We equip offices with adjustable desks, and our customers want screens off the desktop and easy to share between users.
We need a clamp-on monitor arm for one flat screen, for indoor use at 10 to 35 °C.

1. Volume: 50,000 a year.
2. Screens: 2 to 10 kg, with VESA MIS-D 75 or 100 mm square hole patterns for M4 screws. Some have the pattern in a recess 117 mm square. The centre of mass lies up to 40 mm in front of the mounting face.
3. Desk: it grips edges 15 to 65 mm thick, closed by hand without tools or drilling, and holds 10 kg at full reach.
4. Many desks stand near a wall, so the clamp may take at most 10 mm behind the edge. On the desktop it may cover 140 mm in from the edge and 120 mm across.
5. Height: the pattern's centre can be set anywhere from 150 to 550 mm above the desk. At least 300 mm of this is moved by hand in one go, with the screen in any position.
6. Reach: the screen's back comes at least 400 mm out from the centre of the clamp at any height. It also moves in, out and sideways.
7. Angles: tilt at least 10° forward and 50° back; swivel at least 80° each way at any height; turn to portrait.
8. Feel: the screen stays where it is left. At most 30 N moves it, taken 225 mm from the pattern's centre at the sides and 180 mm at the top.
9. Raising or lowering the screen changes its tilt by 2° at most.
10. The user can match the arm to the screen's weight without taking it apart.
11. Two leads of up to 8 mm, with plugs fitted, are led along the arm.
12. Mass without the screen: 5 kg at most.

## Design

**What 10 kg at full reach does**

1. **Load cases.** The reach I settle on below is 560 mm from pole to screen back with the arm level. With the centre of mass 40 mm further out, the screen gives 98 N × 0.60 m = 59 N m at the pole, or about 65 N m with the arm's own weight. At the elbow it is 98 N × 0.425 m = 42 N m, about 44 with the arm. These two moments size most of the pieces.

**Holding on to the desk**

2. **Clamp force.** A hand gives about 5 N m on a 68 mm knob. On an M10 screw that makes 5 / (0.2 × 0.010) = 2,500 N. The 65 N m then shifts the grip's centre by 65 / 2,500 = 26 mm, well inside the base's half width of 49 mm, so the base stays down.

3. **Bracket.** It is bent from 8 mm S355 strip, 65 mm wide, in a cold-forming grade. Its back bends by 2,500 N × 57 mm / 693 mm³ = 205 MPa, and the inside of its bends reaches about 265, against a yield of 355. At 6 mm the back alone would reach about 360 and yield. Cast aluminium at the full 10 mm allowed behind the desk would see 134 MPa against a yield of 160, which is too close.

4. **Base.** A die-cast dome spreads the load round the bracket's top leg and holds the pole in a socket 40 mm deep. One M8 bolt from below draws pole, base and bracket together. A 4 mm rubber pad under leg and base holds the desk's corner clear of the root of the bracket's bend.

**Height in two stages**

5. **Pole and collar.** An arm that covered the whole 400 mm of height would be 306 mm long and load its pivots with 30 N m. I use a 255 mm arm, at 25 N m, and a collar that slides 241 mm on a pole. The link's bushes carry the bending moment, so the collar holds only the weight, under 150 N, with one M5 screw.

6. **Pole size.** Steel tube, 35 mm with a 2 mm wall, bends by 65 N m / 1,590 mm³ = 41 MPa. A 25 mm tube of the same wall would have a third of the stiffness and let the screen sag about three times as far.

**Reach that folds**

7. **Link and elbow.** A single arm only swings the screen round a circle. A 175 mm link with an elbow lets it move in, out and sideways.

8. **Elbow spigot.** It is cast in one with the rear knuckle, 27.9 mm across at the root and 21.9 at the lower bush. The plain section at the root sees about 22 MPa; at 21.9 all the way it would see 49. The bushes sit 15.7 mm apart between centres and take 44 / 0.0157 = 2,800 N each. They are pressed in 0.08 mm oversize, so they still grip at 10 °C. A circlip below stops the arm lifting out.

**A lift that floats**

9. **Gas spring.** Friction alone would have to hold 25 N m, and raising the screen would then take about 200 N. A coil spring whose force rises only a tenth over the 43 mm stroke would need 430 mm of preload, longer than the arm. A gas spring of 800 N fits inside the arm.

10. **Weight setting.** The spring's lower eye rides on a nut, 12.5 to 32 mm below the rear pivot. At the heavy end 800 N × 32 mm = 25.6 N m, against 98 N × 255 mm = 25 N m for the screen. The spring's rise in force helps to carry the head. The M12 adjusting screw leans 12°, so the eye moves forward as the lever grows, which offsets the loss of force as the spring extends. A 4 mm key reaches it from above.

11. **Level screen.** Upper arm and lower link form a parallelogram. With a single arm the screen would tip through the full 82° of lift.

12. **Pivot friction.** Disc springs pinch each upper pivot with 790 N, between a sleeve and a nut that slide in the arm, so its walls are not bent. At a friction of 0.15 the two pivots give about 2.8 N m to hold what the gas spring leaves over.

**The head**

13. **Tilt.** The screen's centre of mass lies 72 mm ahead of the tilt axis: 98 N × 0.072 m = 7.1 N m. Two nylon washers under 1,580 N give 2 × 1,580 × 0.25 × 0.010 = 7.9 N m. A peg in a notch limits the tilt.

14. **Mounting plate.** It is 115 mm square, to enter the 117 mm recess, and turns between two washers for portrait.

**How the pieces are made**

- Base, collar, link, knuckles, upper arm, swivel body: A380 die castings, drafted and cored to even walls, with bores and threads cut afterwards. The volume carries the dies.
- Bracket, lower link, yoke, mounting plate: S355 strip in progressive dies, with bend radii of at least one thickness.
- Pole: precision tube, ground, tapped at the top, and plated after its threaded plug is welded in.
- Screws and pins: cold headed, with threads and knurls rolled. Pivot bolts and adjusting screw are hardened.
- Travelling nut, pivot nuts and sleeves: sintered, pressed in one direction.
- Knob, link cover, pole stop, rings and friction washers: injection moulded. Cushion and desk pad are die-cut rubber.
- Bought: gas spring, bushes, disc springs, circlip, dowel, standard screws and nuts.

**Putting it together**

1. Weld and plate the pole; fit base and cushion; bolt them to the bracket with the key passed up through the jaw's thread. Glue the desk pad under the leg.
2. Run in the clamp screw and fix the pressure plate to its tip.
3. Build the gas spring, nut, adjusting screw and gland into the rear knuckle.
4. Join the knuckles with the lower link, lay the upper arm over them and fit the pivot bolts. A fixture holds the gas spring pushed in until the front bolt is through.
5. Fit the tilt head, set the arm in the link and spring on the circlip. Then fit the cover.
6. Slide collar and link on the pole, screw the stop into its top, and screw on the monitor.

**Against the brief**

- Volume: every process above suits 50,000 a year.
- Screen fit: met, both patterns and the recess.
- Desk thickness: met, up to 73 mm. Grip at 10 kg: met by the sum in 2.
- Space: met on top, about 122 × 98 mm. Behind the edge: met, 9 mm on a square-edged desk. With the leg straight on the desk, the desk's top corner would meet the bend's 8 mm inside radius and the clamp would take 16 mm. The 4 mm pad cuts this to 16 − √(8² − 4²) = 9, or 9.8 if the rubber were pressed down to 3 mm. A well rounded edge reaches the back and leaves 8 mm.
- Height: met, 81 to 655 mm. There the link's upper bush, 35 mm in the bore, meets a 38 mm stop screwed into the pole. Without it the collar could be set past the pole's end, and the screen would drop.
- Hand lift: 334 mm, but **missed** with the elbow bent beyond 120°, where the arm meets the link before its low stop, and with the screen swivelled fully to either side, where the head stops the arm about 12° above level. The elbow needs a stop at 120°; its place and strength have to be worked out, as the lowered arm passes close over the link's top, where a lug would stand. For the head, see swivel.
- Reach: met, 485 mm at the worst height.
- Tilt: met, 15° forward and 65° back. Portrait: met, though with no stop the leads can be wound up; the mounting plate needs one, its place still to be worked out.
- Swivel: 90° each way until the arm is raised about 12°; **missed** at the top, where the head meets the arm's nose at about 71°. Clearing it means a shorter nose; how short, for the full lift at any swivel, has to be worked out.
- Staying put: from 4.5 to 10 kg the estimated imbalance is 0.8 N m. The gas spring's force follows the absolute temperature: set at 22 °C, its moment is out by about 25.6 × 13 / 295 = 1.1 N m more at 10 or 35 °C. The sum of 1.9 lies inside the 2.8 N m of friction in 12 if the coefficient is 0.15, which samples must show. At 2 kg the imbalance alone is 2 to 3 N m, so the pivot bolts may need tightening; to be tested. The tilt holds 7.9 N m against 7.1 only if the washers' friction is 0.25; to be tested too.
- Hand force: **missed** at the tilt. Set for 10 kg, friction alone takes 44 N at the top edge, and leaning the screen back against its weight takes about 83 N (15 N m / 0.18 m). The tilt needs a spring that can be set to the screen's weight, and less friction, for 30 N × 0.18 m = 5.4 N m at most; both have to be worked out. The other joints come to an estimated 13 to 29 N; to be tested.
- Tilt change: to be tested. Only play tips the screen: 1.1° if that of the bushes reverses (0.34 mm over 17.5 mm), and the play of the pivot sleeves and nuts in the arm can add to it.
- Weight setting: met from 4.5 to 10 kg, with one key. A 2 kg screen lies below the lever's lightest setting, so pivot friction must hold the difference. Would the buyer take a second version for these, with a weaker gas spring?
- Leads: met, with 18 mm slots in the link's cover, open at one edge, and holes for a cable tie in the lower link.
- Mass: met, about 4.3 kg by estimate.
- Elbow strength: the link's boss is the weaker side, at an estimated 100 MPa in its corners and up to 137 at one rib's root, against a yield of 160. That is closer than the casting refused in 3: boss and ribs must be thickened and worked out anew. A proof load on samples is still to be done.

**Open points**

- The model that follows doesn't yet have the elbow's stop, the mounting plate's stop, the shorter nose, the tilt's spring or the thicker elbow boss and ribs.
- All hold up its release, and so do the tests still to be done and the buyer's answer on the 2 kg screens.

design.py (build123d, millimetres) builds the pieces and their assembly, and ends with product, the parts list, where each made piece names the folder of its shop programs. Its other words: bodies: what moves as one, the first standing still; joins: how the copies of a body hold; joints: a tree, each at 0 in the pose drawn; holds_by: the pair that keeps a setting, or hand, or load; flexible: thin and springy; stops: copies that meet at the end of a range; loops: pins that close a linkage; couples: gears, screws, belts and cables; order: each copy with the way it comes from, and how far; show: about six seconds of the product at work; stands: false if it is held, hung or bolted down; mounted: what a wall, door or bench holds; tube: a soft hose that may be pinched shut; prop: only held or worked on; carries: the load of its use; yearly: how many are made in a year; spec: the ratings, loads, sizes and flows of such a product. Part 1 of 2:

FILE: design.py
"""Desk-clamp monitor arm: pole, height collar, extension link, gas-spring lift arm and VESA head."""

from math import asin, atan2, cos, degrees, hypot, radians, sin, sqrt, tan

from build123d import *


DRAFT, CORE_DRAFT = 1.5, 2.5  # die-cast faces, outside and inside
UP, DOWN = (Align.CENTER, Align.CENTER, Align.MIN), (Align.CENTER, Align.CENTER, Align.MAX)
FLIP, SIDEWAYS = Rot(180, 0, 0), Rot(-90, 0, 0)

# Clamp
DESK, DESK_PAD_T = 140, 4  # height of the desk's top above the knob's underside; the pad keeps the desk's corner out of the bend's root
LEG_Z = DESK + DESK_PAD_T  # underside of the bracket's top leg
BRACKET_T, BRACKET_W, OPENING = 8, 65, 84
BRACKET_R = 8  # a bend needs a thickness of radius
BRACKET_BACK, JAW_TAPER, JAW_END, JAW_W = -61, -36, 42, 46
LEG_END, LEG_CORNER = 40, 16  # top leg, under the base
POLE_BOLT_HOLE, POLE_BOLT_SUNK = 9, 0.5  # one bolt draws pole, base and bracket together; its key comes through the jaw's thread
POLE_BOLT_SINK = 18 + 2 * POLE_BOLT_SUNK  # ISO 10642 M8 head, clear of the desk
KNOB_D, KNOB_H, LOBES, SCALLOP, KNOB_HUB_D, KNOB_HUB_H, KNOB_WALL = 68, 14, 6, 6, 35, 29, 3
CLAMP_D, CLAMP_PITCH, CLAMP_NECK = 10, 1.5, 9
HEX_AF, HEX_H, HEX_Z = 14, 6, 19  # the screw's head inside the knob
PAD_D, PAD_T, PAD_SEAT, PAD_DISH = 40, 3, 16, 4
TIP_D, TIP_H, PAD_HOLE, TIP_TAP = 6.5, PAD_T + 0.3, 6.8, (4, 8, 3.3, 10)
THREAD_Z, TIP_Z = HEX_Z + HEX_H + 2.5, DESK - PAD_T - PAD_DISH

# Base and pole
BASE_D, BASE_W, BASE_X, CUSHION_T = 124, 98, 7, 3
DOME_H, DOME_FALL, DOME_LEAN = 14, 5, 4
SOCKET_D, SOCKET_H = 44, 48
BASE_WALL, SOCKET_FLOOR, RECESS = 3.5, 8, BRACKET_T - CUSHION_T
POLE_D, POLE_L = 35, 357
POLE_PLAY, POLE_BORE = 0.07, 31  # f7 once it is plated
PLUG_D, PLUG_H, PLUG_BEVEL = 30.8, 12, 1.5  # flush with the tube's end; the bevel takes the weld
POLE_STOP_D, POLE_STOP_H, POLE_STOP_L, POLE_TAP = 38, 2.5, 8, (32, 1, 10)  # too wide for the link's bushes; the pole's thread: across, pitch, depth
POLE_Z = LEG_Z + CUSHION_T + SOCKET_FLOOR

# Collar
COLLAR_Z, COLLAR_TURN = 411, 205
COLLAR_D, COLLAR_H, EAR_END, EAR_H, EAR_Z = 50, 27, 48, 16, 12
EAR_T, SLIT, COLLAR_SCREW_X, COLLAR_SPOT = 9, 3, 29, 10.2
RING_D, RING_T = 49, 3

# Extension link
LINK_L, LINK_RISE, LINK_TURN = 175, 83.5, -19
HUB_D, HUB_H, ELBOW_D, LINK_W = 51, 49, 49, 49.5
TOP_SLOPE, UNDER_SLOPE, UNDER_Z = 12.5, 18, -4  # top and underside; the underside's height at the pole
LINK_ROOM_W, LINK_ROOF, LINK_RIB = 44.6, 3.5, 2.4
POLE_BUSH = (POLE_D, 39, 16, 47, 2)  # bore, outside, length, flange, flange thickness
ELBOW_SLEEVE, ELBOW_BUSH, ELBOW_RING = (28, 30, 6), (22, 24, 6), (34.2, 46, 3)  # upper and lower bush; the ring clears the spigot's root
ELBOW_GRIP = 0.08  # both bushes are so much over their H7 seats, to stay tight in the cold; their bores are as pressed in
ELBOW_BOSS_D, ELBOW_BOSS_H, ELBOW_BOSS_BACK, ELBOW_RIB, ELBOW_STEP = 35, 21.7, 1.5, 8, 14  # the bore steps down between the bushes
BRAKE_D, BRAKE_L, BRAKE_TIP, BRAKE_DEPTH = 6, 10, (3, 1.6, 1.4), 10.5  # the elbow's drag screw; its tip: across, proud, sunk; below the link's top
SLEEVE_Z, SLEEVE_L = 24, 20  # upper bush
DRAG_D, DRAG_L, DRAG_TIP, DRAG_Z = 5, 8, (2.4, 1.2, 1.1), 19  # the pole's drag screw
COVER_W, COVER_START, COVER_DEPTH, COVER_WALL = 40, 26, 15, 1.6
POSTS, POST_Y, POST_FOOT, POST_TAP = (65, 130), -7, 6.5, (3, 8, 2.5, 10)  # off centre, to leave one wide duct
CABLE_SLOTS, CABLE_SLOT = (45, 147), 18  # two leads of 8 mm are laid in from the cover's far edge

# Lift arm
ARM_L, ARM_POSE = 255, -30
ARM_LOW, ARM_HIGH = -37, 45  # a lift of 334
ARM_W, ARM_WALL, ARM_SHOULDER, ARM_DRAFT = 52, 3, 11, 2
CREST, CREST_SLOPE, NOSE_SLOPE, NOSE_H = (23, 27), 25, 4, 14.5  # the roof: its crest, slopes, and height over the front pivot
NOSE_CLEAR = 1.2  # over the front knuckle at the bottom of the lift
ARM_RIM = [(-18.8, -2.7), (-4, -27.5, 25), (17, -41, 22), (54, -25.5, 70), (150, -24.5, 500), (238, -34.5, 4), (247, -42.5, 9), (272, -35, 25), (283.5, -19.5, 12), (283.5, -15)]
ARM_ENDS = [(283.5, -11.5, 12), (277, 0, 8), (275.5, 16), (130, 60), (0, 40), (-6.3, 16), (-7, 8.5), (-18.8, -1)]
TOP_PLUG_X, TOP_PLUG_D = 12, 23
TOP_HOLE = 16  # where the sprue is drilled out
PIVOT = (16, 44)  # rear pivot, from the elbow's axis and the knuckle's underside
DROP = (8, -28)  # from each upper pivot to its lower one
PIN_D, PIN_SEAT, SPRING_PIN_L = 8, 7.98, 18
ARM_BUSH, LOWER_BUSH = (PIN_D, 10, 12, 15, 1), (8, 10, 4, 15, 1)
KNUCKLE_W, KNUCKLE_H = 33, 45
LUG_R, CHEEK_LEAN = 9.5, 16  # the cheeks' edges run straight on from the lugs
LOW_STOP, HIGH_STOP, STOP_GAP = (20, 25), (-21.5, -16.5), 22  # ribs in the arm that land on these edges, from each pivot
# Each upper pivot is a bolt that goes in from the far side. Its disc springs pinch the knuckle's bushes between a sleeve and a nut,
# which slide in the arm's bosses and are kept from turning by their square flanges: the drag is set without bending the arm
PIVOT_L, PIVOT_THREAD, PIVOT_PITCH, PIVOT_HEAD, KEY_SOCKET = 50, 7.5, 1, (17, 3.5), (4, 3)
PIVOT_SHANK = PIN_D - 0.05  # as headed and hardened it still runs free in the bushes
BOSS_BORE, BLIND, SPRING_SEAT_D, SPRING_SEAT_Y = 12, 24.5, 16.5, 23
PRESSER_D, PRESSER_L, PRESSER_BORE, PRESSER_FLANGE, PRESSER_T = BOSS_BORE - 0.06, 6, 8.1, 17, 1.5  # sleeve and nut
ARM_SPRING, ARM_STACK = (8.2, 16, 0.9, 1.05), (3, 1)  # bore, outside, thickness, fitted height (1.25 free); packs, discs in each: 790 N
BOSS_GAP, BOSS_R, BOSS_TOOL = KNUCKLE_W + 2 * (ARM_BUSH[4] + PRESSER_T) + 0.5, 9, 12  # milled between the arm's bosses
BOSS_FLOOR, BOSS_CUT = PRESSER_FLANGE / 2 + 0.05, 20 + BOSS_TOOL
LOWER_T, LOWER_W, LOWER_EYE, LOWER_WEB, LOWER_CLEAR = 2.5, 40.4, 8, 5, 24
LOWER_SLOT_W, LOWER_SLOT_END = 20, 150  # room for the gas spring
TIE_HOLES, TIE_HOLE = [(185, -7), (185, 7)], 5  # for a cable tie
KNURL_GRIP = 0.1  # link pins and swivel pin measure so much more over the knurl than their reamed H7 seats
STUB_SEAT, STUB_L, STUB_HEAD = 6, 10, (12, 2)  # the link pins' knurled ends
STUB_D = STUB_SEAT + KNURL_GRIP
STUB_JOURNAL = (LOWER_W - KNUCKLE_W) / 2 + 0.6
# The spigot is thick where the arm bends it, and steps down to the lower bush. A circlip under the link's boss keeps it in
SPIGOT_D, SPIGOT_END_D, SPIGOT_STEP, SPIGOT_L = 27.9, 21.9, 15.5, 28
SPIGOT_ROOT, SPIGOT_LEAD, SPIGOT_CORE, SPIGOT_DRAFT = 3, 0.5, 15, 2
SPIGOT_GROOVE, GROOVE_EDGE = (21, 1.3), 1.5  # for a circlip DIN 471 22 x 1.2
CLIP_T, CLIP_BACK, CLIP_LUG, CLIP_LUG_W, CLIP_GAP, CLIP_HOLE = 1.2, 2.8, 4.2, 4, 3.6, 2
STOCK = 0.6  # left on the spigot and its shoulder for the mill
GROOVE_Z = GROOVE_EDGE - SPIGOT_L

GAS_L, GAS_STROKE, GAS_ROD, GAS_TUBE, GAS_BODY, GAS_EYE, GAS_T, GAS_END, GAS_FORCE = 285, 100, 8, 18, 142, 16, 10, 20, 800
GAS_NECK = 10  # slim enough to pass the rear pin at the top of the lift
LEAST_LEVER, ADJUSTER_LEAN = (1.3, -12.5), 12  # from the rear pivot to the spring's eye at the lightest setting
NUT_TRAVEL, NUT_SET = 20, 5  # down the screw from there: to the end, and as set for 4.5 kg
NUT_W, NUT_BACK, NUT_REACH, NUT_TOP, NUT_CHEEK = 19, 9, 16, 8, 7
# The screw has a journal at each end: its point stands in the pocket's floor, and a gland in the roof takes the upward thrust and the play
ADJUSTER_D, ADJUSTER_PITCH, ADJUSTER_L = 12, 1.25, 30
JOURNAL_D, JOURNAL_HOLE, NECK_L, PILOT_L, DRILL_POINT = 7.95, 8.1, 5, 6.5, 31  # the play takes up the scatter of heading and hardening
GLAND_D, GLAND_PITCH, GLAND_H, GLAND_SOCKET, THRUST_WASHER = 16, 1, 8, (10, 3.5), (8.1, 14, 0.5)
POCKET_W, POCKET_DRAFT, POCKET_ROOF, POCKET_RIB, ROOF_END, SPOT_D, SPOT_BACK = 19.4, 2, 7, 4, 11.5, 17, 9
SEAT_Z, SHOULDER_Z = NUT_TOP + POCKET_ROOF, NUT_TOP + 0.5
PILOT_Z = SHOULDER_Z - ADJUSTER_L - PILOT_L

# Head
FRONT_PIVOT = (-48, 6.5)  # from the swivel's axis and the ring's top
SEAT_D, SEAT_H, KNUCKLE_FRONT, KNUCKLE_DEPTH, GUSSET_W = 47, 16, -20, 53, 18
FORK_END, FORK_W = KNUCKLE_FRONT - 6, 20
EYE_SLOT, EYE_ROOM, SHELF_T = 16, GAS_EYE / 2 + 1, 4  # round the gas spring's eye the fork narrows, and two webs join its cheeks
SHELF_Z = FRONT_PIVOT[1] - EYE_ROOM
SWIVEL_BUSH, SWIVEL_PIN_D, SWIVEL_PIN_H, SWIVEL_TAP = (12, 14, 12, 20, 1), 11.96, 42, (6, 14, 5, 17)
SWIVEL_PIN_SEAT, SWIVEL_PIN_HOLE = 11, 18
SWIVEL_FOOT = (SWIVEL_PIN_SEAT + KNURL_GRIP, 17)  # knurled, and pressed in to its shoulder
SWIVEL_HEX, SWIVEL_WASHER = (9, 2.6), (25, 2)  # the hexagon keeps the washer, and so the screw, from turning with the barrel
BARREL_D, BARREL_TOP_D, BARREL_H = 45, 32, 41
STOP_L, STOP_W, STOP_DEPTH, SWIVEL = 7.5, 6, 6, 90
TILT_AT, WING_W, WING_R = (33, 22), 32, 14
WING_CORE, WING_POCKET = 13.7, (24.2, 8)
TILT_POSE = 13
TILT_LOW, TILT_HIGH = -15, 65
PEG_D, PEG_R, PEG_ANGLE = 6.5, 17.6, 215
FRICTION_D, FRICTION_T, BOLT_HOLE = 28, 1.5, 8.2
YOKE_T, YOKE_EAR, YOKE_REACH = 3, 19.5, 21
YOKE_W = WING_W + 2 * (FRICTION_T + YOKE_T)
VESA, VESA_HOLE = (75, 100), 5  # VESA MIS-D 75 and 100, M4 screws
PLATE, PLATE_T, PLATE_CORNER, PLATE_WAIST, PLATE_SEAT, PLATE_DISH = 115, 2.5, 7.5, 14, 34, 4.5  # the pad of VESA MIS-D 100
TILT_SPRING, TILT_STACK = ARM_SPRING, (3, 2)  # 1580 N, which holds 8 N m
PLATE_SPRING, PLATE_STACK = (*ARM_SPRING[:3], 1.1), (1, 2)  # 1200 N
SWIVEL_SPRING, SWIVEL_STACK = (6.2, 12.5, 0.7, 0.85), (1, 2)  # 1 high when free: 900 N
PLATE_HEAD, PLATE_JOURNAL, PLATE_HOLE, PLATE_BOLT_D, PLATE_BOLT_L = (26, 2.5), (12, 5), 12.2, 8, 14.7
PLATE_WASHER_D = PLATE_SEAT - 1
PLATE_NECK, YOKE_SQUARE = (8, 3), 8.2  # the bolt's square neck keys it to the yoke

# Monitor: the arm's load
MONITOR_W, MONITOR_H, MONITOR_T, MONITOR_RISE, MONITOR_RECESS = 448, 322, 56, 18, 10
VESA_RECESS = 117  # the least that VESA MIS-D 100 allows
BEZEL_T, BEZEL_W, VENTS, VENT_PITCH = 25, 20, 33, 8.6


def polar(r, angle, start=(0, 0)):
    return start[0] + r * cos(radians(angle)), start[1] + r * sin(radians(angle))


def slope(angle):
    return tan(radians(angle))


def lower(pivot):
    return pivot[0] + DROP[0], pivot[1] + DROP[1]


def side_at(at, y=0):
    return Pos(at[0], y, at[1])


def both_sides(at, y):
    """Two places on a cross axis, each with its Z pointing outward."""
    return [side_at(at, side * y) * Rot(-90 * side, 0, 0) for side in (-1, 1)]


def outline(*corners):
    """A polygon; a third number rounds that corner."""
    with BuildSketch() as sketch:
        Polygon(*[corner[:2] for corner in corners], align=None)
        for x, y, radius in [corner for corner in corners if len(corner) == 3]:
            fillet(sketch.vertices().sort_by_distance((x, y, 0))[0], radius)
    return sketch.sketch


def across(profile, half=60, taper=0):
    """A side profile drawn out to both sides of the XZ plane."""
    with BuildPart() as part:
        extrude(profile, amount=half, taper=taper)
        mirror(about=Plane.XY)
    return part.part.rotate(Axis.X, 90)


def rib(length, t, foot, top, draft):
    """A hanging rib along X, t thick at its foot."""
    root = t / 2 + (top - foot) * slope(draft)
    return across(outline((-t / 2, foot), (t / 2, foot), (root, top), (-root, top)), length / 2).rotate(Axis.Z, 90)


def turned(*corners):
    """A profile of (radius, z) revolved about Z."""
    with BuildPart() as part:
        with BuildSketch(Plane.XZ):
            add(outline(*corners))
        revolve(axis=Axis.Z)
    return part.part


def tapped(d, length, core, depth):
    Hole(d / 2, length)
    Hole(core / 2, depth)


def hexagon(flats, z, amount, mode=Mode.ADD):
    with BuildSketch(mode=Mode.PRIVATE) as sketch:
        RegularPolygon(flats / 2, 6, major_radius=False)
    extrude(Pos(0, 0, z) * sketch.sketch, amount, mode=mode)


def stack_height(spring, stack):
    (_, _, t, h), (packs, discs) = spring, stack
    return packs * (h + (discs - 1) * t)


def stacked(place, spring, stack):
    """The places of disc springs: nested in packs, which face each other in turn. The first stands on its rim."""
    (packs, discs), high = stack, stack_height(spring, stack) / stack[0]
    return [place * Pos(0, 0, (n + n % 2) * high) * Rot(180 * (n % 2), 0, 0) * Pos(0, 0, (discs - 1 - k if n % 2 else k) * spring[2]) for n in range(packs) for k in range(discs)]


def dished(blank, t, seat, depth, hole):
    """Sheet with a round emboss, pierced in its middle."""
    with BuildPart() as part:
        extrude(blank, amount=t)
        with Locations((0, 0, t)):
            Cone(seat / 2 + depth, seat / 2, depth, align=UP)
        Cone(seat / 2 + depth, seat / 2, depth, align=UP, mode=Mode.SUBTRACT)
        Hole(hole / 2)
    return part.part


def jaw_edge():
    """One side of the lower jaw, which narrows to a round nose."""
    return [(JAW_TAPER, BRACKET_W / 2), (JAW_END, JAW_W / 2, JAW_W / 2 - 1)]


def make_clamp_bracket():
    with BuildPart() as plan:
        for edge, height in (([(LEG_END, BRACKET_W / 2, LEG_CORNER)], OPENING), (jaw_edge(), -OPENING)):
            with BuildSketch(Plane.XY.offset(-OPENING / 2)):
                half = [(BRACKET_BACK - 1, BRACKET_W / 2), *edge]
                add(outline(*[(x, -y, *r) for x, y, *r in half], *reversed(half)))
            extrude(amount=height)
    with BuildPart() as bracket:
        with BuildSketch(Plane.XZ), Locations((BRACKET_BACK + 100, -OPENING / 2)):
            RectangleRounded(200, OPENING + 2 * BRACKET_T, BRACKET_R + BRACKET_T)
            RectangleRounded(200 - 2 * BRACKET_T, OPENING, BRACKET_R, mode=Mode.SUBTRACT)
        extrude(amount=BRACKET_W, both=True)
        add(plan.part, mode=Mode.INTERSECT)
        with Locations((0, 0, -OPENING)):
            Hole(CLAMP_D / 2, BRACKET_T)
        with Locations(FLIP):
            CounterSinkHole(POLE_BOLT_HOLE / 2, POLE_BOLT_SINK / 2, BRACKET_T, 90)
    return bracket.part


def make_clamp_screw():
    with BuildPart() as screw:
        add(turned((0, HEX_Z + HEX_H), (CLAMP_NECK / 2, HEX_Z + HEX_H), (CLAMP_NECK / 2, THREAD_Z), (CLAMP_D / 2, THREAD_Z),
                   (CLAMP_D / 2, TIP_Z), (TIP_D / 2, TIP_Z), (TIP_D / 2, TIP_Z + TIP_H), (0, TIP_Z + TIP_H)))
        hexagon(HEX_AF, HEX_Z, HEX_H)
        with Locations((0, 0, TIP_Z + TIP_H)):
            tapped(*TIP_TAP)
    return screw.part


def knob_form(inset):
    with BuildPart() as form:
        with BuildSketch() as grip:
            Circle(KNOB_D / 2 - inset)
            with PolarLocations(KNOB_D / 2 - SCALLOP + 12, LOBES):
                Circle(12 + inset, mode=Mode.SUBTRACT)
            fillet(grip.vertices(), 8 - inset)
        extrude(amount=KNOB_H - inset, taper=2)
        fillet(form.faces().sort_by(Axis.Z)[-1].edges(), 6 - inset)
        add(turned((0, 1), (KNOB_HUB_D / 2 + 0.7 - inset, 1), (KNOB_HUB_D / 2 - inset, KNOB_HUB_H - inset, 4 - inset), (0, KNOB_HUB_H - inset)))
    return form.part


def make_knob():
    with BuildPart() as knob:
        add(knob_form(0))
        add(knob_form(KNOB_WALL), mode=Mode.SUBTRACT)
        fillet(knob.faces().sort_by(Axis.Z)[0].outer_wire().edges(), 1.5)
        with Locations((0, 0, HEX_Z - KNOB_WALL)):  # boss and ribs round the screw's head
            Cone(10.3, 10.6, 11, align=UP)
            with PolarLocations(0, 3):
                add(rib(KNOB_HUB_D - KNOB_WALL, 1.7, 1, 11.5, 1))
        add(make_clamp_screw(), mode=Mode.SUBTRACT)
    return knob.part


def make_pressure_plate():
    with BuildSketch() as blank:
        Circle(PAD_D / 2)
    return dished(blank.sketch, PAD_T, PAD_SEAT, PAD_DISH, PAD_HOLE)


def base_dome(inset):
    """A low dome that leans forward: thick over the bracket, thin at the front."""
    r, top = BASE_D / 2 - inset, DOME_H - inset
    with BuildPart() as dome:
        with Locations(Location((BASE_X, 0, 0), (0, DOME_LEAN, 0))):
            add(turned((0, -10), (r + 1.4, -10), (r - 0.6, top - DOME_FALL, 2), (r / 2, top, 250), (0, top)))
        split(bisect_by=Plane.XY)
        scale(by=(1, BASE_W / BASE_D, 1), about=(0, 0, 0))
    return dome.part


def base_recess():
    """Room for the bracket's top leg."""
    with BuildPart() as recess:
        with BuildSketch(), Locations((LEG_END + 0.6, 0)):
            RectangleRounded(BASE_D, BRACKET_W + 1, LEG_CORNER, align=(Align.MAX, Align.CENTER))
        extrude(amount=RECESS, taper=5)
    return recess.part


def base_casting():
    with BuildPart() as room:  # ribbed underside
        add(base_dome(BASE_WALL))
        Cone(SOCKET_D / 2, SOCKET_D / 2 + 1, 20, align=UP, mode=Mode.SUBTRACT)
        with PolarLocations(0, 4, angular_range=180):
            add(rib(2 * BASE_D, 4, 0, 20, 3), mode=Mode.SUBTRACT)
    with BuildPart() as base:
        add(base_dome(0))
        Cone(SOCKET_D / 2, SOCKET_D / 2 - SOCKET_H * slope(2), SOCKET_H, align=UP)
        fillet(base.faces().sort_by(Axis.Z)[-1].edges(), 1)
        add(room.part, mode=Mode.SUBTRACT)
        add(base_recess(), mode=Mode.SUBTRACT)
    return base.part


def make_base():
    with BuildPart() as base:
        add(base_casting())
        with Locations((0, 0, SOCKET_H)):
            CounterBoreHole(POLE_BOLT_HOLE / 2, POLE_D / 2, SOCKET_H - SOCKET_FLOOR)
    return base.part


def make_cushion():
    with BuildPart() as cushion:
        with BuildSketch() as pad:
            with Locations((BASE_X, 0)):
                Ellipse(BASE_D / 2 - 1, BASE_W / 2 - 1)
            with Locations((LEG_END + 2, 0)):
                RectangleRounded(BASE_D, BRACKET_W + 4, LEG_CORNER, align=(Align.MAX, Align.CENTER), mode=Mode.SUBTRACT)
            fillet(pad.vertices().sort_by(Axis.X)[:2], 3)
        extrude(amount=CUSHION_T)
    return cushion.part

def make_desk_pad():
    """It lies under leg and cushion, and ends where the bracket's bend begins."""
    with BuildPart() as pad:
        with BuildSketch():
            with Locations((BASE_X, 0)):
                Ellipse(BASE_D / 2 - 1, BASE_W / 2 - 1)
            Circle(POLE_BOLT_SINK / 2, mode=Mode.SUBTRACT)
            split(bisect_by=Plane.YZ.offset(BRACKET_BACK + BRACKET_T + BRACKET_R))
        extrude(amount=DESK_PAD_T)
    return pad.part


def make_pole():
    r, bore, (d, _, depth) = (POLE_D - POLE_PLAY) / 2, POLE_BORE / 2, POLE_TAP
    return turned((bore, 0), (r, 0), (r, POLE_L), (d / 2, POLE_L), (d / 2, POLE_L - depth), (bore, POLE_L - depth))


def make_pole_plug():
    return turned((4, 0), (PLUG_D / 2 - PLUG_BEVEL, 0), (PLUG_D / 2, PLUG_BEVEL), (PLUG_D / 2, PLUG_H, 1), (4, PLUG_H))


def make_pole_stop():
    """Its rim meets the end of the link's upper bush."""
    r, rim = POLE_TAP[0] / 2, POLE_STOP_D / 2
    with BuildPart() as stop:
        add(turned((0, POLE_STOP_H), (rim, POLE_STOP_H, 1), (rim, 0), (r, 0), (r, -POLE_STOP_L), (r - 3, -POLE_STOP_L), (r - 3, -0.5), (5.5, -0.5), (5.5, -3.5), (0, -3.5)))
        hexagon(KEY_SOCKET[0], POLE_STOP_H, -KEY_SOCKET[1], Mode.SUBTRACT)
    return stop.part

def collar_casting():
    with BuildPart() as collar:
        r = COLLAR_D / 2
        add(turned((0, 0), (r - 0.3, 0, 1.5), (r, EAR_Z), (r - 0.45, COLLAR_H, 1.5), (0, COLLAR_H)))
        with BuildPart() as ears:
            with BuildSketch(Plane.XY.offset(EAR_Z)), Locations((10, 0)):
                RectangleRounded(EAR_END - 10, SLIT + 2 * EAR_T, 3, align=(Align.MIN, Align.CENTER))
            extrude(amount=COLLAR_H, both=True, taper=DRAFT)
            add(across(outline((0, 1), (r, 1), (EAR_END + 1, EAR_Z - EAR_H / 2), (EAR_END + 1, EAR_Z + EAR_H / 2 - 1),
                               (r + 8, EAR_Z + EAR_H / 2 + 1, 12), (r - 2, COLLAR_H - 2), (0, COLLAR_H - 2))), mode=Mode.INTERSECT)
        with BuildSketch(Plane.XY.offset(EAR_Z)):
            Rectangle(EAR_END + 5, SLIT, align=(Align.MIN, Align.CENTER))
        extrude(amount=COLLAR_H, both=True, taper=-CORE_DRAFT, mode=Mode.SUBTRACT)
    return collar.part


def make_collar():
    with BuildPart() as collar:
        add(collar_casting())
        Hole(POLE_D / 2)
        with Locations(Plane.XZ), Locations((COLLAR_SCREW_X, EAR_Z)):
            Hole(2.5)
            Cylinder(2.75, COLLAR_D, align=UP, mode=Mode.SUBTRACT)
        with Locations(Plane.XZ.offset(COLLAR_SPOT)), Locations((COLLAR_SCREW_X, EAR_Z)):
            Cylinder(5, 3, align=UP, mode=Mode.SUBTRACT)  # spot face
    return collar.part


def make_thrust_ring():
    return make_ring(POLE_D + 0.3, RING_D, RING_T)


def under(x, lift=0):
    return x, UNDER_Z + x * slope(UNDER_SLOPE) + lift


def posts():
    return [(x, POST_Y, under(x, POST_FOOT)[1]) for x in POSTS]


def link_rim():
    """The link's lower rim, which sweeps up round the elbow."""
    return [(-30, 0), (-UNDER_Z / slope(UNDER_SLOPE), 0), (*under(LINK_L - 10), 25), (LINK_L + 9, LINK_RISE - 11.5, 14), (LINK_L + 30, LINK_RISE - 9.5)]


def link_ribs():
    """A zigzag above the cover's rim takes the twist when the elbow is bent. It ends on the elbow's boss, which a cross rib ties to both walls."""
    step, w = (POSTS[1] - POSTS[0]) / 2, LINK_ROOM_W / 2
    zigzag = [Vector(POSTS[0] + (n - 1) * step, -w * (-1) ** n) for n in range(4)] + [Vector(LINK_L - ELBOW_BOSS_D / 2, -2)]
    with BuildPart() as ribs:
        for start, end in zip(zigzag, zigzag[1:]):
            with Locations(Plane((start + end) / 2, x_dir=end - start, z_dir=(0, 0, 1))):
                add(rib((end - start).length + 4, LINK_RIB, under(start.X, COVER_DEPTH)[1], LINK_RISE, DRAFT))
        with Locations(Location((LINK_L, 0, 0), (0, 0, 90))):
            add(rib(LINK_W, ELBOW_RIB, under(LINK_L - ELBOW_RIB, COVER_DEPTH)[1], LINK_RISE, DRAFT))
        split(bisect_by=Plane((0, 0, UNDER_Z + COVER_DEPTH + 0.5), z_dir=(-slope(UNDER_SLOPE), 0, 1)))
    return ribs.part


def link_room():
    with BuildPart() as room:
        with BuildSketch(Plane.XY.offset(-1)), Locations((LINK_L / 2, 0)):
            SlotCenterToCenter(LINK_L, LINK_ROOM_W)
        extrude(amount=LINK_RISE - 5, taper=DRAFT)
        top = HUB_H - LINK_ROOF
        add(across(outline((-30, -2), (LINK_L + 30, -2), (LINK_L + 30, top + (LINK_L + 30) * slope(TOP_SLOPE)), (-30, top - 30 * slope(TOP_SLOPE)))), mode=Mode.INTERSECT)
        fillet(room.faces().filter_by(lambda f: f.normal_at().Z > 0.9).edges().filter_by(lambda e: e.length > 100), 3)
        with Locations((0, 0, -1)):
            Cone(HUB_D / 2 - 2.5, HUB_D / 2 - 0.7, 70, align=UP, mode=Mode.SUBTRACT)
        split(bisect_by=Plane((14.5, 0, 0), z_dir=(1, 0, -slope(DRAFT))))
        fillet(room.faces().sort_by(Axis.Z)[-1].edges(), 0.8)
        add(link_ribs(), mode=Mode.SUBTRACT)
    return room.part


def elbow_boss():
    """Thickest toward the pole, where the spigot's end bears; its front is cut back above the cover."""
    with BuildPart() as boss:
        with BuildSketch(Plane.XY.offset(LINK_RISE - ELBOW_BOSS_H)), Locations((LINK_L - ELBOW_BOSS_BACK / 2, 0)):
            SlotCenterToCenter(ELBOW_BOSS_BACK, ELBOW_BOSS_D)
        extrude(amount=ELBOW_BOSS_H - 5, taper=-DRAFT)
        split(bisect_by=Plane((0, 0, UNDER_Z + 5.2), z_dir=(-slope(UNDER_SLOPE), 0, 1)))
    return boss.part


def link_casting():
    with BuildPart() as link:
        with BuildSketch(), Locations((LINK_L / 2, 0)):
            Rectangle(LINK_L, LINK_W)
        extrude(amount=2 * HUB_H, taper=DRAFT)
        split(bisect_by=Plane((0, 0, HUB_H), z_dir=(-slope(TOP_SLOPE), 0, 1)), keep=Keep.BOTTOM)
        fillet(link.faces().sort_by(Axis.Z)[-1].edges().filter_by(lambda e: e.length > 100), 6)
        Cone(HUB_D / 2, HUB_D / 2 - 60 * slope(1), 60, align=UP)
        with Locations((LINK_L, 0, LINK_RISE + 1)):
            Cone(ELBOW_D / 2 + 45 * slope(DRAFT), ELBOW_D / 2, 45, align=DOWN)
        knee = (LINK_RISE - HUB_H) / slope(TOP_SLOPE)
        add(across(outline(*link_rim(), (LINK_L + 30, LINK_RISE), (knee, LINK_RISE), (-30, HUB_H - 30 * slope(TOP_SLOPE)))), mode=Mode.INTERSECT)
        add(link_room(), mode=Mode.SUBTRACT)
        Cone(HUB_D / 2 - 2.9, HUB_D / 2 - 2.6, 10, align=UP)
        add(elbow_boss())
        for place, d, t in ((Pos(), POLE_BUSH[1], POLE_BUSH[4]), (Pos(LINK_L, 0, LINK_RISE) * FLIP, ELBOW_SLEEVE[1], 0.5)):  # lead-ins for the bushes
            with Locations(place):
                Cone(d / 2 + t, d / 2 - 1, t + 1, align=UP, mode=Mode.SUBTRACT)
        for x, y, foot in posts():  # bosses for the cover
            with Locations((x, y, foot)):
                Cone(3.5, 4.4, HUB_H + x * slope(TOP_SLOPE) - 2 - foot, align=UP)
    return link.part


def make_link():
    with BuildPart() as link:
        add(link_casting())
        Hole(POLE_BUSH[1] / 2)
        with Locations((LINK_L, 0, LINK_RISE)):
            CounterBoreHole(ELBOW_BUSH[1] / 2, ELBOW_SLEEVE[1] / 2, ELBOW_STEP)
        with Locations(*posts()):
            tapped(*POST_TAP)
        for at, d in (((0, DRAG_Z), DRAG_D), ((LINK_L, LINK_RISE - BRAKE_DEPTH), BRAKE_D)):
            with Locations(Plane.XZ), Locations(at):
                Cylinder(d / 2, HUB_D, align=DOWN, mode=Mode.SUBTRACT)
    return link.part


def make_elbow_ring():
    return make_ring(*ELBOW_RING)


def cover_form(inset):
    with BuildPart() as form:
        with BuildSketch(Plane.XY.offset(LINK_RISE - 8)):
            w, end = COVER_W / 2 - inset, LINK_L + COVER_W / 2 - 0.2 - inset
            add(outline((COVER_START + inset, -w - 2.4, 11 - inset), (end, -w + 0.3, w - 0.6), (end, w - 0.3, w - 0.6), (COVER_START + inset, w + 2.4, 11 - inset)))
        extrude(amount=-LINK_RISE, taper=0.8)
        split(bisect_by=Plane((0, 0, UNDER_Z + inset), z_dir=(-slope(UNDER_SLOPE), 0, 1)))
        fillet(form.faces().filter_by(lambda f: f.normal_at().Z < -0.9).edges(), 8 - inset)
    return form.part


def make_link_cover():
    with BuildPart() as cover:
        add(cover_form(0))
        split(bisect_by=Plane((0, 0, UNDER_Z + COVER_DEPTH), z_dir=(-slope(UNDER_SLOPE), 0, 1)), keep=Keep.BOTTOM)
        add(cover_form(COVER_WALL), mode=Mode.SUBTRACT)
        with BuildPart(), Locations(*posts()):  # sunk seats for two screws
            Cone(4.8, 4.5, 10, align=DOWN)
            split(bisect_by=Plane((0, 0, UNDER_Z + 1), z_dir=(-slope(UNDER_SLOPE), 0, 1)))
        with Locations(*posts()):
            add(turned((0, 0), (1.7, 0), (1.7, -COVER_WALL), (3.1, -COVER_WALL), (3.4, -12), (0, -12)), mode=Mode.SUBTRACT)
        for x in CABLE_SLOTS:
            with BuildSketch(Plane.XY.offset(under(x, -4)[1])), Locations((x, COVER_W / 2)):
                SlotOverall(2 * CABLE_SLOT, CABLE_SLOT, rotation=90)
            extrude(amount=2 * COVER_DEPTH, taper=-1, mode=Mode.SUBTRACT)
    return cover.part


# The adjusting screw's axis in the rear knuckle; the origin lies abreast of the spring's eye at the lightest setting
ADJUSTER = side_at(PIVOT) * side_at(LEAST_LEVER) * Rot(0, -ADJUSTER_LEAN, 0) * Pos(-NUT_REACH, 0, 0)


def nut_foot(x, drop=0):
    """A point of the nut's underside, which lands flat on the pocket's floor at the heaviest setting."""
    return x, (NUT_REACH - x) * slope(ADJUSTER_LEAN + POCKET_DRAFT) - NUT_CHEEK - 0.3 - drop


def rear_pocket():
    """Room for the travelling nut and the spring's eye: open to the front, with a rib that takes the spring's thrust."""
    foot, corner = ((ADJUSTER * side_at(at)).position for at in (nut_foot(-NUT_BACK, NUT_TRAVEL), (-NUT_BACK, NUT_TOP)))
    with BuildPart() as pocket:
        with BuildSketch(Plane.YZ.offset(corner.X)), Locations((0, KNUCKLE_H / 2)):
            Rectangle(POCKET_W, 2 * KNUCKLE_H)
        extrude(amount=80, taper=-POCKET_DRAFT)
        add(ADJUSTER * across(outline(nut_foot(-NUT_BACK, NUT_TRAVEL), nut_foot(NUT_REACH - 7.5, NUT_TRAVEL), nut_foot(NUT_REACH - 9.5, NUT_TRAVEL + 10), nut_foot(80, NUT_TRAVEL + 10),
                                      (80, 40), polar(30, 90 - ADJUSTER_LEAN, (ROOF_END, NUT_TOP)), (ROOF_END, NUT_TOP), (-NUT_BACK, NUT_TOP))), mode=Mode.INTERSECT)
        with BuildSketch(Plane.YZ.offset(foot.X)), Locations((0, foot.Z + 0.1)), GridLocations((POCKET_W + POCKET_RIB) / 2 + 0.1, 0, 2, 1):
            RectangleRounded((POCKET_W - POCKET_RIB) / 2 + 0.1, corner.Z - foot.Z, 1.4, align=(Align.CENTER, Align.MIN))
        extrude(amount=-20 - foot.X, taper=2.3)
        fillet(pocket.edges().group_by(Axis.X)[0], 0.7)
    return pocket.part


def adjuster_seat():
    """A recess that is cored from above, with its floor square to the screw; it runs back to keep the roof thin."""
    with BuildPart() as seat:
        with BuildSketch(Plane((ADJUSTER * Pos(0, 0, SEAT_Z)).position + (-SPOT_BACK / 2 - 0.7, 0, -5))):
            SlotCenterToCenter(SPOT_BACK, SPOT_D)
        extrude(amount=8, taper=-CORE_DRAFT)
        split(bisect_by=Plane(ADJUSTER).offset(SEAT_Z))
    return seat.part


def spigot_room():
    """Its end slopes: deep under the rib, short under the adjusting screw's point."""
    with BuildPart() as room:
        with BuildSketch(Plane.XY.offset(-SPIGOT_L)):
            Circle(SPIGOT_CORE / 2)
        extrude(amount=SPIGOT_L + 5, taper=SPIGOT_DRAFT)
        split(bisect_by=Plane(Rot(0, 18, 0)), keep=Keep.BOTTOM)
        fillet(room.faces().sort_by(Axis.Z)[-1].edges(), 1.2)
    return room.part


def spigot_stock():
    """What the mill takes off: it leaves two journals, each with a round root and a lead-in, and the circlip's groove."""
    r, end, (d, w) = SPIGOT_D / 2, SPIGOT_END_D / 2, SPIGOT_GROOVE
    with BuildPart() as stock:
        add(turned((50, 0), (r, 0, SPIGOT_ROOT), (r, SPIGOT_LEAD - SPIGOT_STEP), (r - 2 * SPIGOT_LEAD, -SPIGOT_LEAD - SPIGOT_STEP), (50, -SPIGOT_L)))
        add(turned((50, -SPIGOT_STEP), (end, -SPIGOT_STEP, SPIGOT_ROOT), (end, GROOVE_Z + w), (d / 2, GROOVE_Z + w), (d / 2, GROOVE_Z), (end, GROOVE_Z),
                   (end, SPIGOT_LEAD - SPIGOT_L), (end - SPIGOT_LEAD, -SPIGOT_L), (50, -SPIGOT_L)))
    return stock.part


def spigot_blank():
    """The spigot as cast, with its stock."""
    rim, r, end = KNUCKLE_W / 2 - 0.1, SPIGOT_D / 2 + STOCK, SPIGOT_END_D / 2 + STOCK
    return turned((0, 0), (rim, 0), (rim, -0.4), (r, -2 * STOCK, SPIGOT_ROOT), (r, -SPIGOT_STEP - STOCK / 2),
                  (end, -SPIGOT_STEP - STOCK, SPIGOT_ROOT - STOCK), (end, -SPIGOT_L), (0, -SPIGOT_L))


def rear_knuckle_casting():
    (x, z), edge = PIVOT, polar(LUG_R, CHEEK_LEAN, PIVOT)
    peak = polar(LUG_R * slope(45 - CHEEK_LEAN / 2), CHEEK_LEAN + 90, edge)
    cheek = outline((x - LUG_R, -STOCK), (x + DROP[0] + 4, -STOCK, 3), (*polar(32, CHEEK_LEAN - 90, edge), 10), (*peak, LUG_R - 0.5), (x - LUG_R, z + LUG_R, 7.5))
    with BuildPart() as knuckle:
        add(across(outline((-30, -STOCK), (x, -STOCK), (x, KNUCKLE_H), (-30, KNUCKLE_H)), KNUCKLE_W / 2, DRAFT))
        add(across(cheek, KNUCKLE_W / 2, DRAFT))
        with BuildSketch():
            Circle(ELBOW_D / 2)
            Rectangle(50, 50, align=(Align.MIN, Align.CENTER))
        extrude(amount=60, both=True, mode=Mode.INTERSECT)
        add(spigot_blank())
        add(rear_pocket(), mode=Mode.SUBTRACT)
        add(adjuster_seat(), mode=Mode.SUBTRACT)
        add(spigot_room(), mode=Mode.SUBTRACT)
    return knuckle.part


def pivot_holes(pivot):
    with BuildPart() as holes:
        for at, d in ((pivot, ARM_BUSH[1]), (lower(pivot), STUB_SEAT)):
            with Locations(Plane.XZ), Locations(at):
                Cylinder(d / 2, 2 * KNUCKLE_W)
    return holes.part


def adjuster_pilot(d):
    """The adjusting screw's lower journal, or its hole, with a drill's point."""
    return [(d / 2, PILOT_Z + PILOT_L), (d / 2, PILOT_Z + (d - JOURNAL_HOLE) / 2 * slope(DRILL_POINT)), (0, PILOT_Z - JOURNAL_HOLE / 2 * slope(DRILL_POINT))]


def make_rear_knuckle():
    with BuildPart() as knuckle:
        add(rear_knuckle_casting())
        add(spigot_stock(), mode=Mode.SUBTRACT)
        with Locations(ADJUSTER * Pos(0, 0, SEAT_Z)):
            Hole(GLAND_D / 2, POCKET_ROOF + 2)
        add(ADJUSTER * turned((0, PILOT_Z + PILOT_L), *adjuster_pilot(JOURNAL_HOLE)), mode=Mode.SUBTRACT)
        add(pivot_holes(PIVOT), mode=Mode.SUBTRACT)
    return knuckle.part


def adjuster_profile(d):
    r, top = JOURNAL_D / 2, SHOULDER_Z + NECK_L
    return [(0, top), (r, top), (r, SHOULDER_Z), (d / 2, SHOULDER_Z), (d / 2, SHOULDER_Z - ADJUSTER_L), *adjuster_pilot(JOURNAL_D)]


def make_adjusting_screw():
    with BuildPart() as screw:
        add(turned(*adjuster_profile(ADJUSTER_D)))
        hexagon(KEY_SOCKET[0], SHOULDER_Z + NECK_L, -KEY_SOCKET[1], Mode.SUBTRACT)
    return screw.part


def make_gland():
    with BuildPart() as gland:
        add(make_ring(JOURNAL_HOLE, GLAND_D, GLAND_H))
        hexagon(GLAND_SOCKET[0], GLAND_H, -GLAND_SOCKET[1], Mode.SUBTRACT)
    return gland.part


def nut_outline():
    w, gap, end, root = NUT_W / 2, GAS_T / 2 + 0.3, NUT_REACH + 7.5, NUT_REACH - GAS_EYE / 2 - 0.6
    return outline((-NUT_BACK, -w, 1.5), (end, -w, 1), (end, -gap, 1), (root, -gap, 1), (root, gap, 1), (end, gap, 1), (end, w, 1), (-NUT_BACK, w, 1.5))


def nut_side():
    return across(outline(nut_foot(-20), nut_foot(NUT_REACH + 1), (30, nut_foot(NUT_REACH + 1)[1]), (30, NUT_CHEEK), (10, NUT_CHEEK), (9, NUT_TOP), (-20, NUT_TOP)))


def make_travelling_nut():
    with BuildPart() as nut:
        extrude(nut_outline(), amount=20, both=True)
        add(nut_side(), mode=Mode.INTERSECT)
        Hole(ADJUSTER_D / 2)
        with Locations(Plane.XZ), Locations((NUT_REACH, 0)):
            Hole(PIN_SEAT / 2)
    return nut.part


def arm_form(inset):
    """The arm's outside (inset 0) or its room: drafted sides and a round-shouldered roof."""
    x, z = CREST
    knee = ARM_L - (z - NOSE_H) / slope(NOSE_SLOPE)
    with BuildSketch() as side:
        add(outline((-40, -60), (300, -60), (300, z - (300 - knee) * slope(NOSE_SLOPE)), (knee, z, 1000), (x, z, 45), (-40, z - (x + 40) * slope(CREST_SLOPE))))
        if inset:
            offset(amount=-inset)
    with BuildPart() as form:
        with BuildSketch(Plane.YZ):
            w, lean = ARM_W / 2 - inset, 70 * slope(ARM_DRAFT)
            add(outline((-w - lean, -70), (w + lean, -70), (w - lean, 70), (-w + lean, 70)))
        extrude(amount=310, both=True)
        add(across(side.sketch), mode=Mode.INTERSECT)
        fillet(form.faces().filter_by(lambda f: f.normal_at().Z > 0.5).edges().filter_by(lambda e: abs(e.center().Y) > 10), ARM_SHOULDER - inset)
    return form.part


def arm_stop(start, end, normal):
    """A rib on each wall. Their feet land flat on a knuckle's cheeks, whose edges then face `normal`."""
    with BuildPart() as stop:
        with Locations(Location(((start + end) / 2, 0, 0), (0, 0, 90))):
            add(rib(ARM_W + 8, end - start, -9, 30, 1))
        with Locations(Rot(0, -normal, 0)):
            add(across(outline((-60, -60), (LUG_R, -60), (LUG_R, 60), (-60, 60)), taper=DRAFT), mode=Mode.SUBTRACT)
        with BuildSketch(Plane.XY.offset(-10)):
            Rectangle(80, STOP_GAP)
        extrude(amount=45, taper=DRAFT, mode=Mode.SUBTRACT)
    return stop.part


def arm_casting():
    with BuildPart() as room:
        add(arm_form(ARM_WALL))
        add(arm_stop(*LOW_STOP, CHEEK_LEAN - ARM_LOW), mode=Mode.SUBTRACT)
        add(Pos(ARM_L, 0, 0) * arm_stop(*HIGH_STOP, 180 - ARM_HIGH), mode=Mode.SUBTRACT)
        for x in (0, ARM_L):  # pivot bosses, run up to the roof; a ledge over each keys a square flange
            with BuildPart(mode=Mode.SUBTRACT):
                add(across(outline((x - BOSS_R, -BOSS_R, 7), (x + BOSS_R, -BOSS_R, 7), (x + BOSS_R + 2, 30), (x - BOSS_R - 2, 30))))
                for gap, top in ((BOSS_GAP - 0.6, BOSS_FLOOR - 0.3), (KNUCKLE_W + 3, 35)):
                    with BuildSketch(Plane.XY.offset(-BOSS_R - 1)), Locations((x, 0)):
                        Rectangle(40, gap)
                    extrude(amount=top + BOSS_R + 1, taper=2, mode=Mode.SUBTRACT)
    with BuildPart() as arm:
        add(arm_form(0))
        add(room.part, mode=Mode.SUBTRACT)
        add(across(outline(*ARM_RIM, *ARM_ENDS)), mode=Mode.INTERSECT)
        with Locations((-9, 0)):  # notch over the adjusting screw
            Hole(9)
    return arm.part


TOP_PLUG = Location((TOP_PLUG_X, 0, CREST[1] - (CREST[0] - TOP_PLUG_X) * slope(CREST_SLOPE)), (0, -CREST_SLOPE, 0))

def make_upper_arm():
    with BuildPart() as arm:
        add(arm_casting())
        with BuildSketch(Plane.XY.offset(BOSS_FLOOR)), Locations((0, 0), (ARM_L, 0)):
            RectangleRounded(BOSS_CUT, BOSS_GAP, BOSS_TOOL / 2)
        extrude(amount=-30, mode=Mode.SUBTRACT)
        for y, d in ((-BLIND, BOSS_BORE), (SPRING_SEAT_Y, SPRING_SEAT_D)):
            with Locations(Plane.XZ.offset(-y)), Locations((0, 0), (ARM_L, 0)):
                Cylinder(d / 2, ARM_W, align=DOWN, mode=Mode.SUBTRACT)
        with Locations(TOP_PLUG):
            Hole(TOP_HOLE / 2, 5)
    return arm.part


def presser_flange():
    with BuildSketch() as flange:
        RectangleRounded(PRESSER_FLANGE, PRESSER_FLANGE, 2)
    return flange.sketch


def presser(bore):
    with BuildPart() as part:
        extrude(presser_flange(), amount=PRESSER_T)
        Cylinder(PRESSER_D / 2, PRESSER_L, align=UP)
        Hole(bore / 2)
    return part.part


def make_pivot_sleeve():
    return presser(PRESSER_BORE)


def make_pivot_nut():
    return presser(PIN_D)


def make_pivot_bolt():
    r, (head_d, head_h) = PIVOT_SHANK / 2, PIVOT_HEAD
    with BuildPart() as bolt:
        add(turned((0, head_h), (head_d / 2, head_h, 1.5), (head_d / 2, 0), (r, 0), (r, -PIVOT_L), (0, -PIVOT_L)))
        with Locations((0, 0, -PIVOT_L)):
            Cylinder(PIN_D / 2, PIVOT_THREAD, align=UP)
        hexagon(KEY_SOCKET[0], head_h, -KEY_SOCKET[1], Mode.SUBTRACT)
    return bolt.part


def make_top_plug():
    r = TOP_HOLE / 2 - 0.05  # its bead snaps behind the arm's roof
    return turned((0, 1.6), (TOP_PLUG_D / 2, 1.6, 1), (TOP_PLUG_D / 2, 0), (r, 0), (r, -3.6), (r + 0.45, -3.6), (r + 0.45, -4), (r - 0.3, -5.6), (r - 1.1, -5.6), (r - 1.3, 0, 0.6), (0, 0))

def lower_flange():
    """A flange of the lower link, with an eye at each end."""
    e, top = LOWER_EYE, -LOWER_WEB + 2 * LOWER_T
    half = [(-e, e, e - 0.1), (-e, -e, e - 0.1), (e, -e, 6), (LOWER_CLEAR - 6, top, 3)]
    return outline(*half, *[(ARM_L - x, z, r) for x, z, r in reversed(half)])


def make_lower_link():
    with BuildPart() as link:
        with BuildSketch(Plane.YZ.offset(LOWER_CLEAR)):
            with Locations((0, 20 - LOWER_WEB)):
                RectangleRounded(LOWER_W, 40, 2 * LOWER_T)
                RectangleRounded(LOWER_W - 2 * LOWER_T, 40 - 2 * LOWER_T, LOWER_T, mode=Mode.SUBTRACT)
            with Locations((0, LOWER_EYE)):
                Rectangle(50, 50, align=(Align.CENTER, Align.MIN), mode=Mode.SUBTRACT)
        extrude(amount=ARM_L - 2 * LOWER_CLEAR)
        with BuildSketch(Plane.XZ.offset(LOWER_W / 2), Plane.XZ.offset(LOWER_T - LOWER_W / 2)):
            add(lower_flange())
        extrude(amount=-LOWER_T)
        with BuildSketch(), Locations((LOWER_SLOT_END / 2, 0)):
            SlotOverall(LOWER_SLOT_END, LOWER_SLOT_W)
        extrude(amount=-10, mode=Mode.SUBTRACT)
        with Locations(*TIE_HOLES):
            Hole(TIE_HOLE / 2)
        with Locations(Plane.XZ), Locations((0, 0), (ARM_L, 0)):
            Hole(LOWER_BUSH[1] / 2)
    return link.part


def make_link_pin():
    """The knurled end passes clear through its bush, and is pressed in until the journal's shoulder meets the knuckle."""
    r, journal, (head_d, head_h) = STUB_D / 2, LOWER_BUSH[0] / 2, STUB_HEAD
    return turned((0, head_h), (head_d / 2, head_h, 1), (head_d / 2, 0), (journal, 0), (journal, -STUB_JOURNAL), (r, -STUB_JOURNAL), (r, 0.6 - STUB_L), (r - 0.4, -STUB_L), (0, -STUB_L))


def eye_slot():
    """It leaves two webs that carry the pivot bolt's pinch from cheek to cheek: one up the shoulder in front of the eye, and a shelf under it."""
    x, z = FRONT_PIVOT
    webs = outline((0, 40), polar(40, 90 + ARM_LOW, (x + EYE_ROOM, z + 3)), (x + EYE_ROOM, z + 3, 2), (x + EYE_ROOM, z - 1, 2),
                   (x + 2 * EYE_ROOM, SHELF_Z + 1, 1.6), (x, SHELF_Z, 2), (x, -40), (0, -40))
    with BuildPart() as slot:
        with BuildSketch(Plane.YZ.offset(FORK_END)):
            Rectangle(EYE_SLOT, 40)
        extrude(amount=-60, taper=-2)
        add(across(webs), mode=Mode.SUBTRACT)
        fillet(slot.edges().filter_by(lambda e: abs(e.center().Y) > 1 and e.center().X > x - 1), 1.2)
    return slot.part


def front_slot():
    with BuildPart() as slot:
        with BuildSketch(Plane.YZ.offset(FORK_END)), Locations((0, SHELF_Z - SHELF_T)):
            RectangleRounded(FORK_W, KNUCKLE_DEPTH, 2, align=(Align.CENTER, Align.MAX))
        extrude(amount=-60, taper=-2)
        fillet(slot.faces().sort_by(Axis.X)[-1].edges(), 1.5)
        add(eye_slot())
    return slot.part


def seat_pockets():
    """Two pockets in the ring; the swivel's lug runs in the rear one and stops at its ends."""
    with BuildPart() as pockets:
        with BuildSketch() as plan:
            Circle(SEAT_D / 2 - 4)
            Circle(10.5, mode=Mode.SUBTRACT)
            with Locations((STOP_W / 2, 0)):
                Rectangle(4, SEAT_D, align=(Align.MIN, Align.CENTER), mode=Mode.SUBTRACT)
            fillet(plan.vertices().filter_by(lambda v: abs(v.Y) > 1), 1.6)
        extrude(amount=-14.5, taper=3)
        fillet(pockets.edges().group_by(Axis.Z)[0], 0.7)
    return pockets.part


def front_knuckle_casting():
    (x, z), r = FRONT_PIVOT, SEAT_D / 2
    lean = ARM_LOW - NOSE_SLOPE  # the shoulder under the arm's roof
    foot = polar(NOSE_H - ARM_WALL - NOSE_CLEAR, lean + 90, FRONT_PIVOT)
    cheek = outline((x - LUG_R, z + LUG_R, LUG_R - 0.5), (x - LUG_R, z - 24, 10), (x - 4, -34, 8), (x + 11, -KNUCKLE_DEPTH, 6), (KNUCKLE_FRONT, -KNUCKLE_DEPTH, 7),
                    (KNUCKLE_FRONT, -3), polar(23, lean, foot), (*polar(10, lean, foot), 5), (x + 3, z + LUG_R, 7))
    with BuildPart() as knuckle:
        add(across(outline((KNUCKLE_FRONT - 2, -8), (KNUCKLE_FRONT - 2, 3 - KNUCKLE_DEPTH), (KNUCKLE_FRONT + 4, 3 - KNUCKLE_DEPTH, 3), (r - 1, 3 - SEAT_H), (r - 1, -8)), GUSSET_W / 2, 2))
        with BuildSketch(Plane.XZ.offset(GUSSET_W / 2)):
            add(outline((KNUCKLE_FRONT + 0.8, -11, 2), (KNUCKLE_FRONT + 0.8, 4 - KNUCKLE_DEPTH, 2), (r - 4, -11, 2)))
        recess = extrude(amount=3 - GUSSET_W / 2, taper=5, mode=Mode.SUBTRACT)
        add(recess.mirror(Plane.XZ), mode=Mode.SUBTRACT)
        add(turned((0, 0), (r, 0, 1.5), (r, -SEAT_H, 2), (0, -SEAT_H - 7)))
        add(across(cheek, KNUCKLE_W / 2, DRAFT))
        add(front_slot(), mode=Mode.SUBTRACT)
        add(seat_pockets(), mode=Mode.SUBTRACT)
    return knuckle.part


def make_front_knuckle():
    with BuildPart() as knuckle:
        add(front_knuckle_casting())
        Hole(SWIVEL_PIN_SEAT / 2, SWIVEL_PIN_HOLE)
        add(pivot_holes(FRONT_PIVOT), mode=Mode.SUBTRACT)
    return knuckle.part


def swivel_pin_profile():
    r, (d, length) = SWIVEL_PIN_D / 2, SWIVEL_FOOT
    return [(0, -length), (d / 2 - 0.5, -length), (d / 2, 1 - length), (d / 2, 0), (r, 0), (r, SWIVEL_PIN_H - 1), (r - 0.5, SWIVEL_PIN_H)]


def make_swivel_pin():
    with BuildPart() as pin:
        add(turned(*swivel_pin_profile(), (0, SWIVEL_PIN_H)))
        hexagon(SWIVEL_HEX[0], SWIVEL_PIN_H, SWIVEL_HEX[1])
        with Locations((0, 0, SWIVEL_PIN_H + SWIVEL_HEX[1])):
            tapped(*SWIVEL_TAP)
    return pin.part


def make_swivel_washer():
    d, t = SWIVEL_WASHER
    with BuildPart() as washer:
        Cylinder(d / 2, t, align=UP)
        hexagon(SWIVEL_HEX[0] + 0.1, 0, t, Mode.SUBTRACT)
    return washer.part


def swivel_room():
    """Cored from below and into the wing, round the bore's boss and a rib that ends in the stop lug."""
    r, h = BARREL_D / 2 - 3.2, BARREL_H - 7
    with BuildPart() as room:
        add(turned((0, 0), (r, 0), (r - h * (BARREL_D - BARREL_TOP_D) / 2 / BARREL_H, h), (0, h)))
        with BuildSketch():
            RectangleRounded(r + 1.2, WING_W - 6, 9, align=(Align.MIN, Align.CENTER))
        extrude(amount=h, taper=DRAFT)
        Cone(9.6, 10.7, h, align=UP, mode=Mode.SUBTRACT)
        with BuildSketch(), Locations((-BARREL_D / 4, 0)):
            Rectangle(BARREL_D / 2, STOP_W)
        extrude(amount=BARREL_H, taper=-1.2, mode=Mode.SUBTRACT)
        fillet(room.faces().sort_by(Axis.Z)[-1].edges(), 0.8)
    return room.part
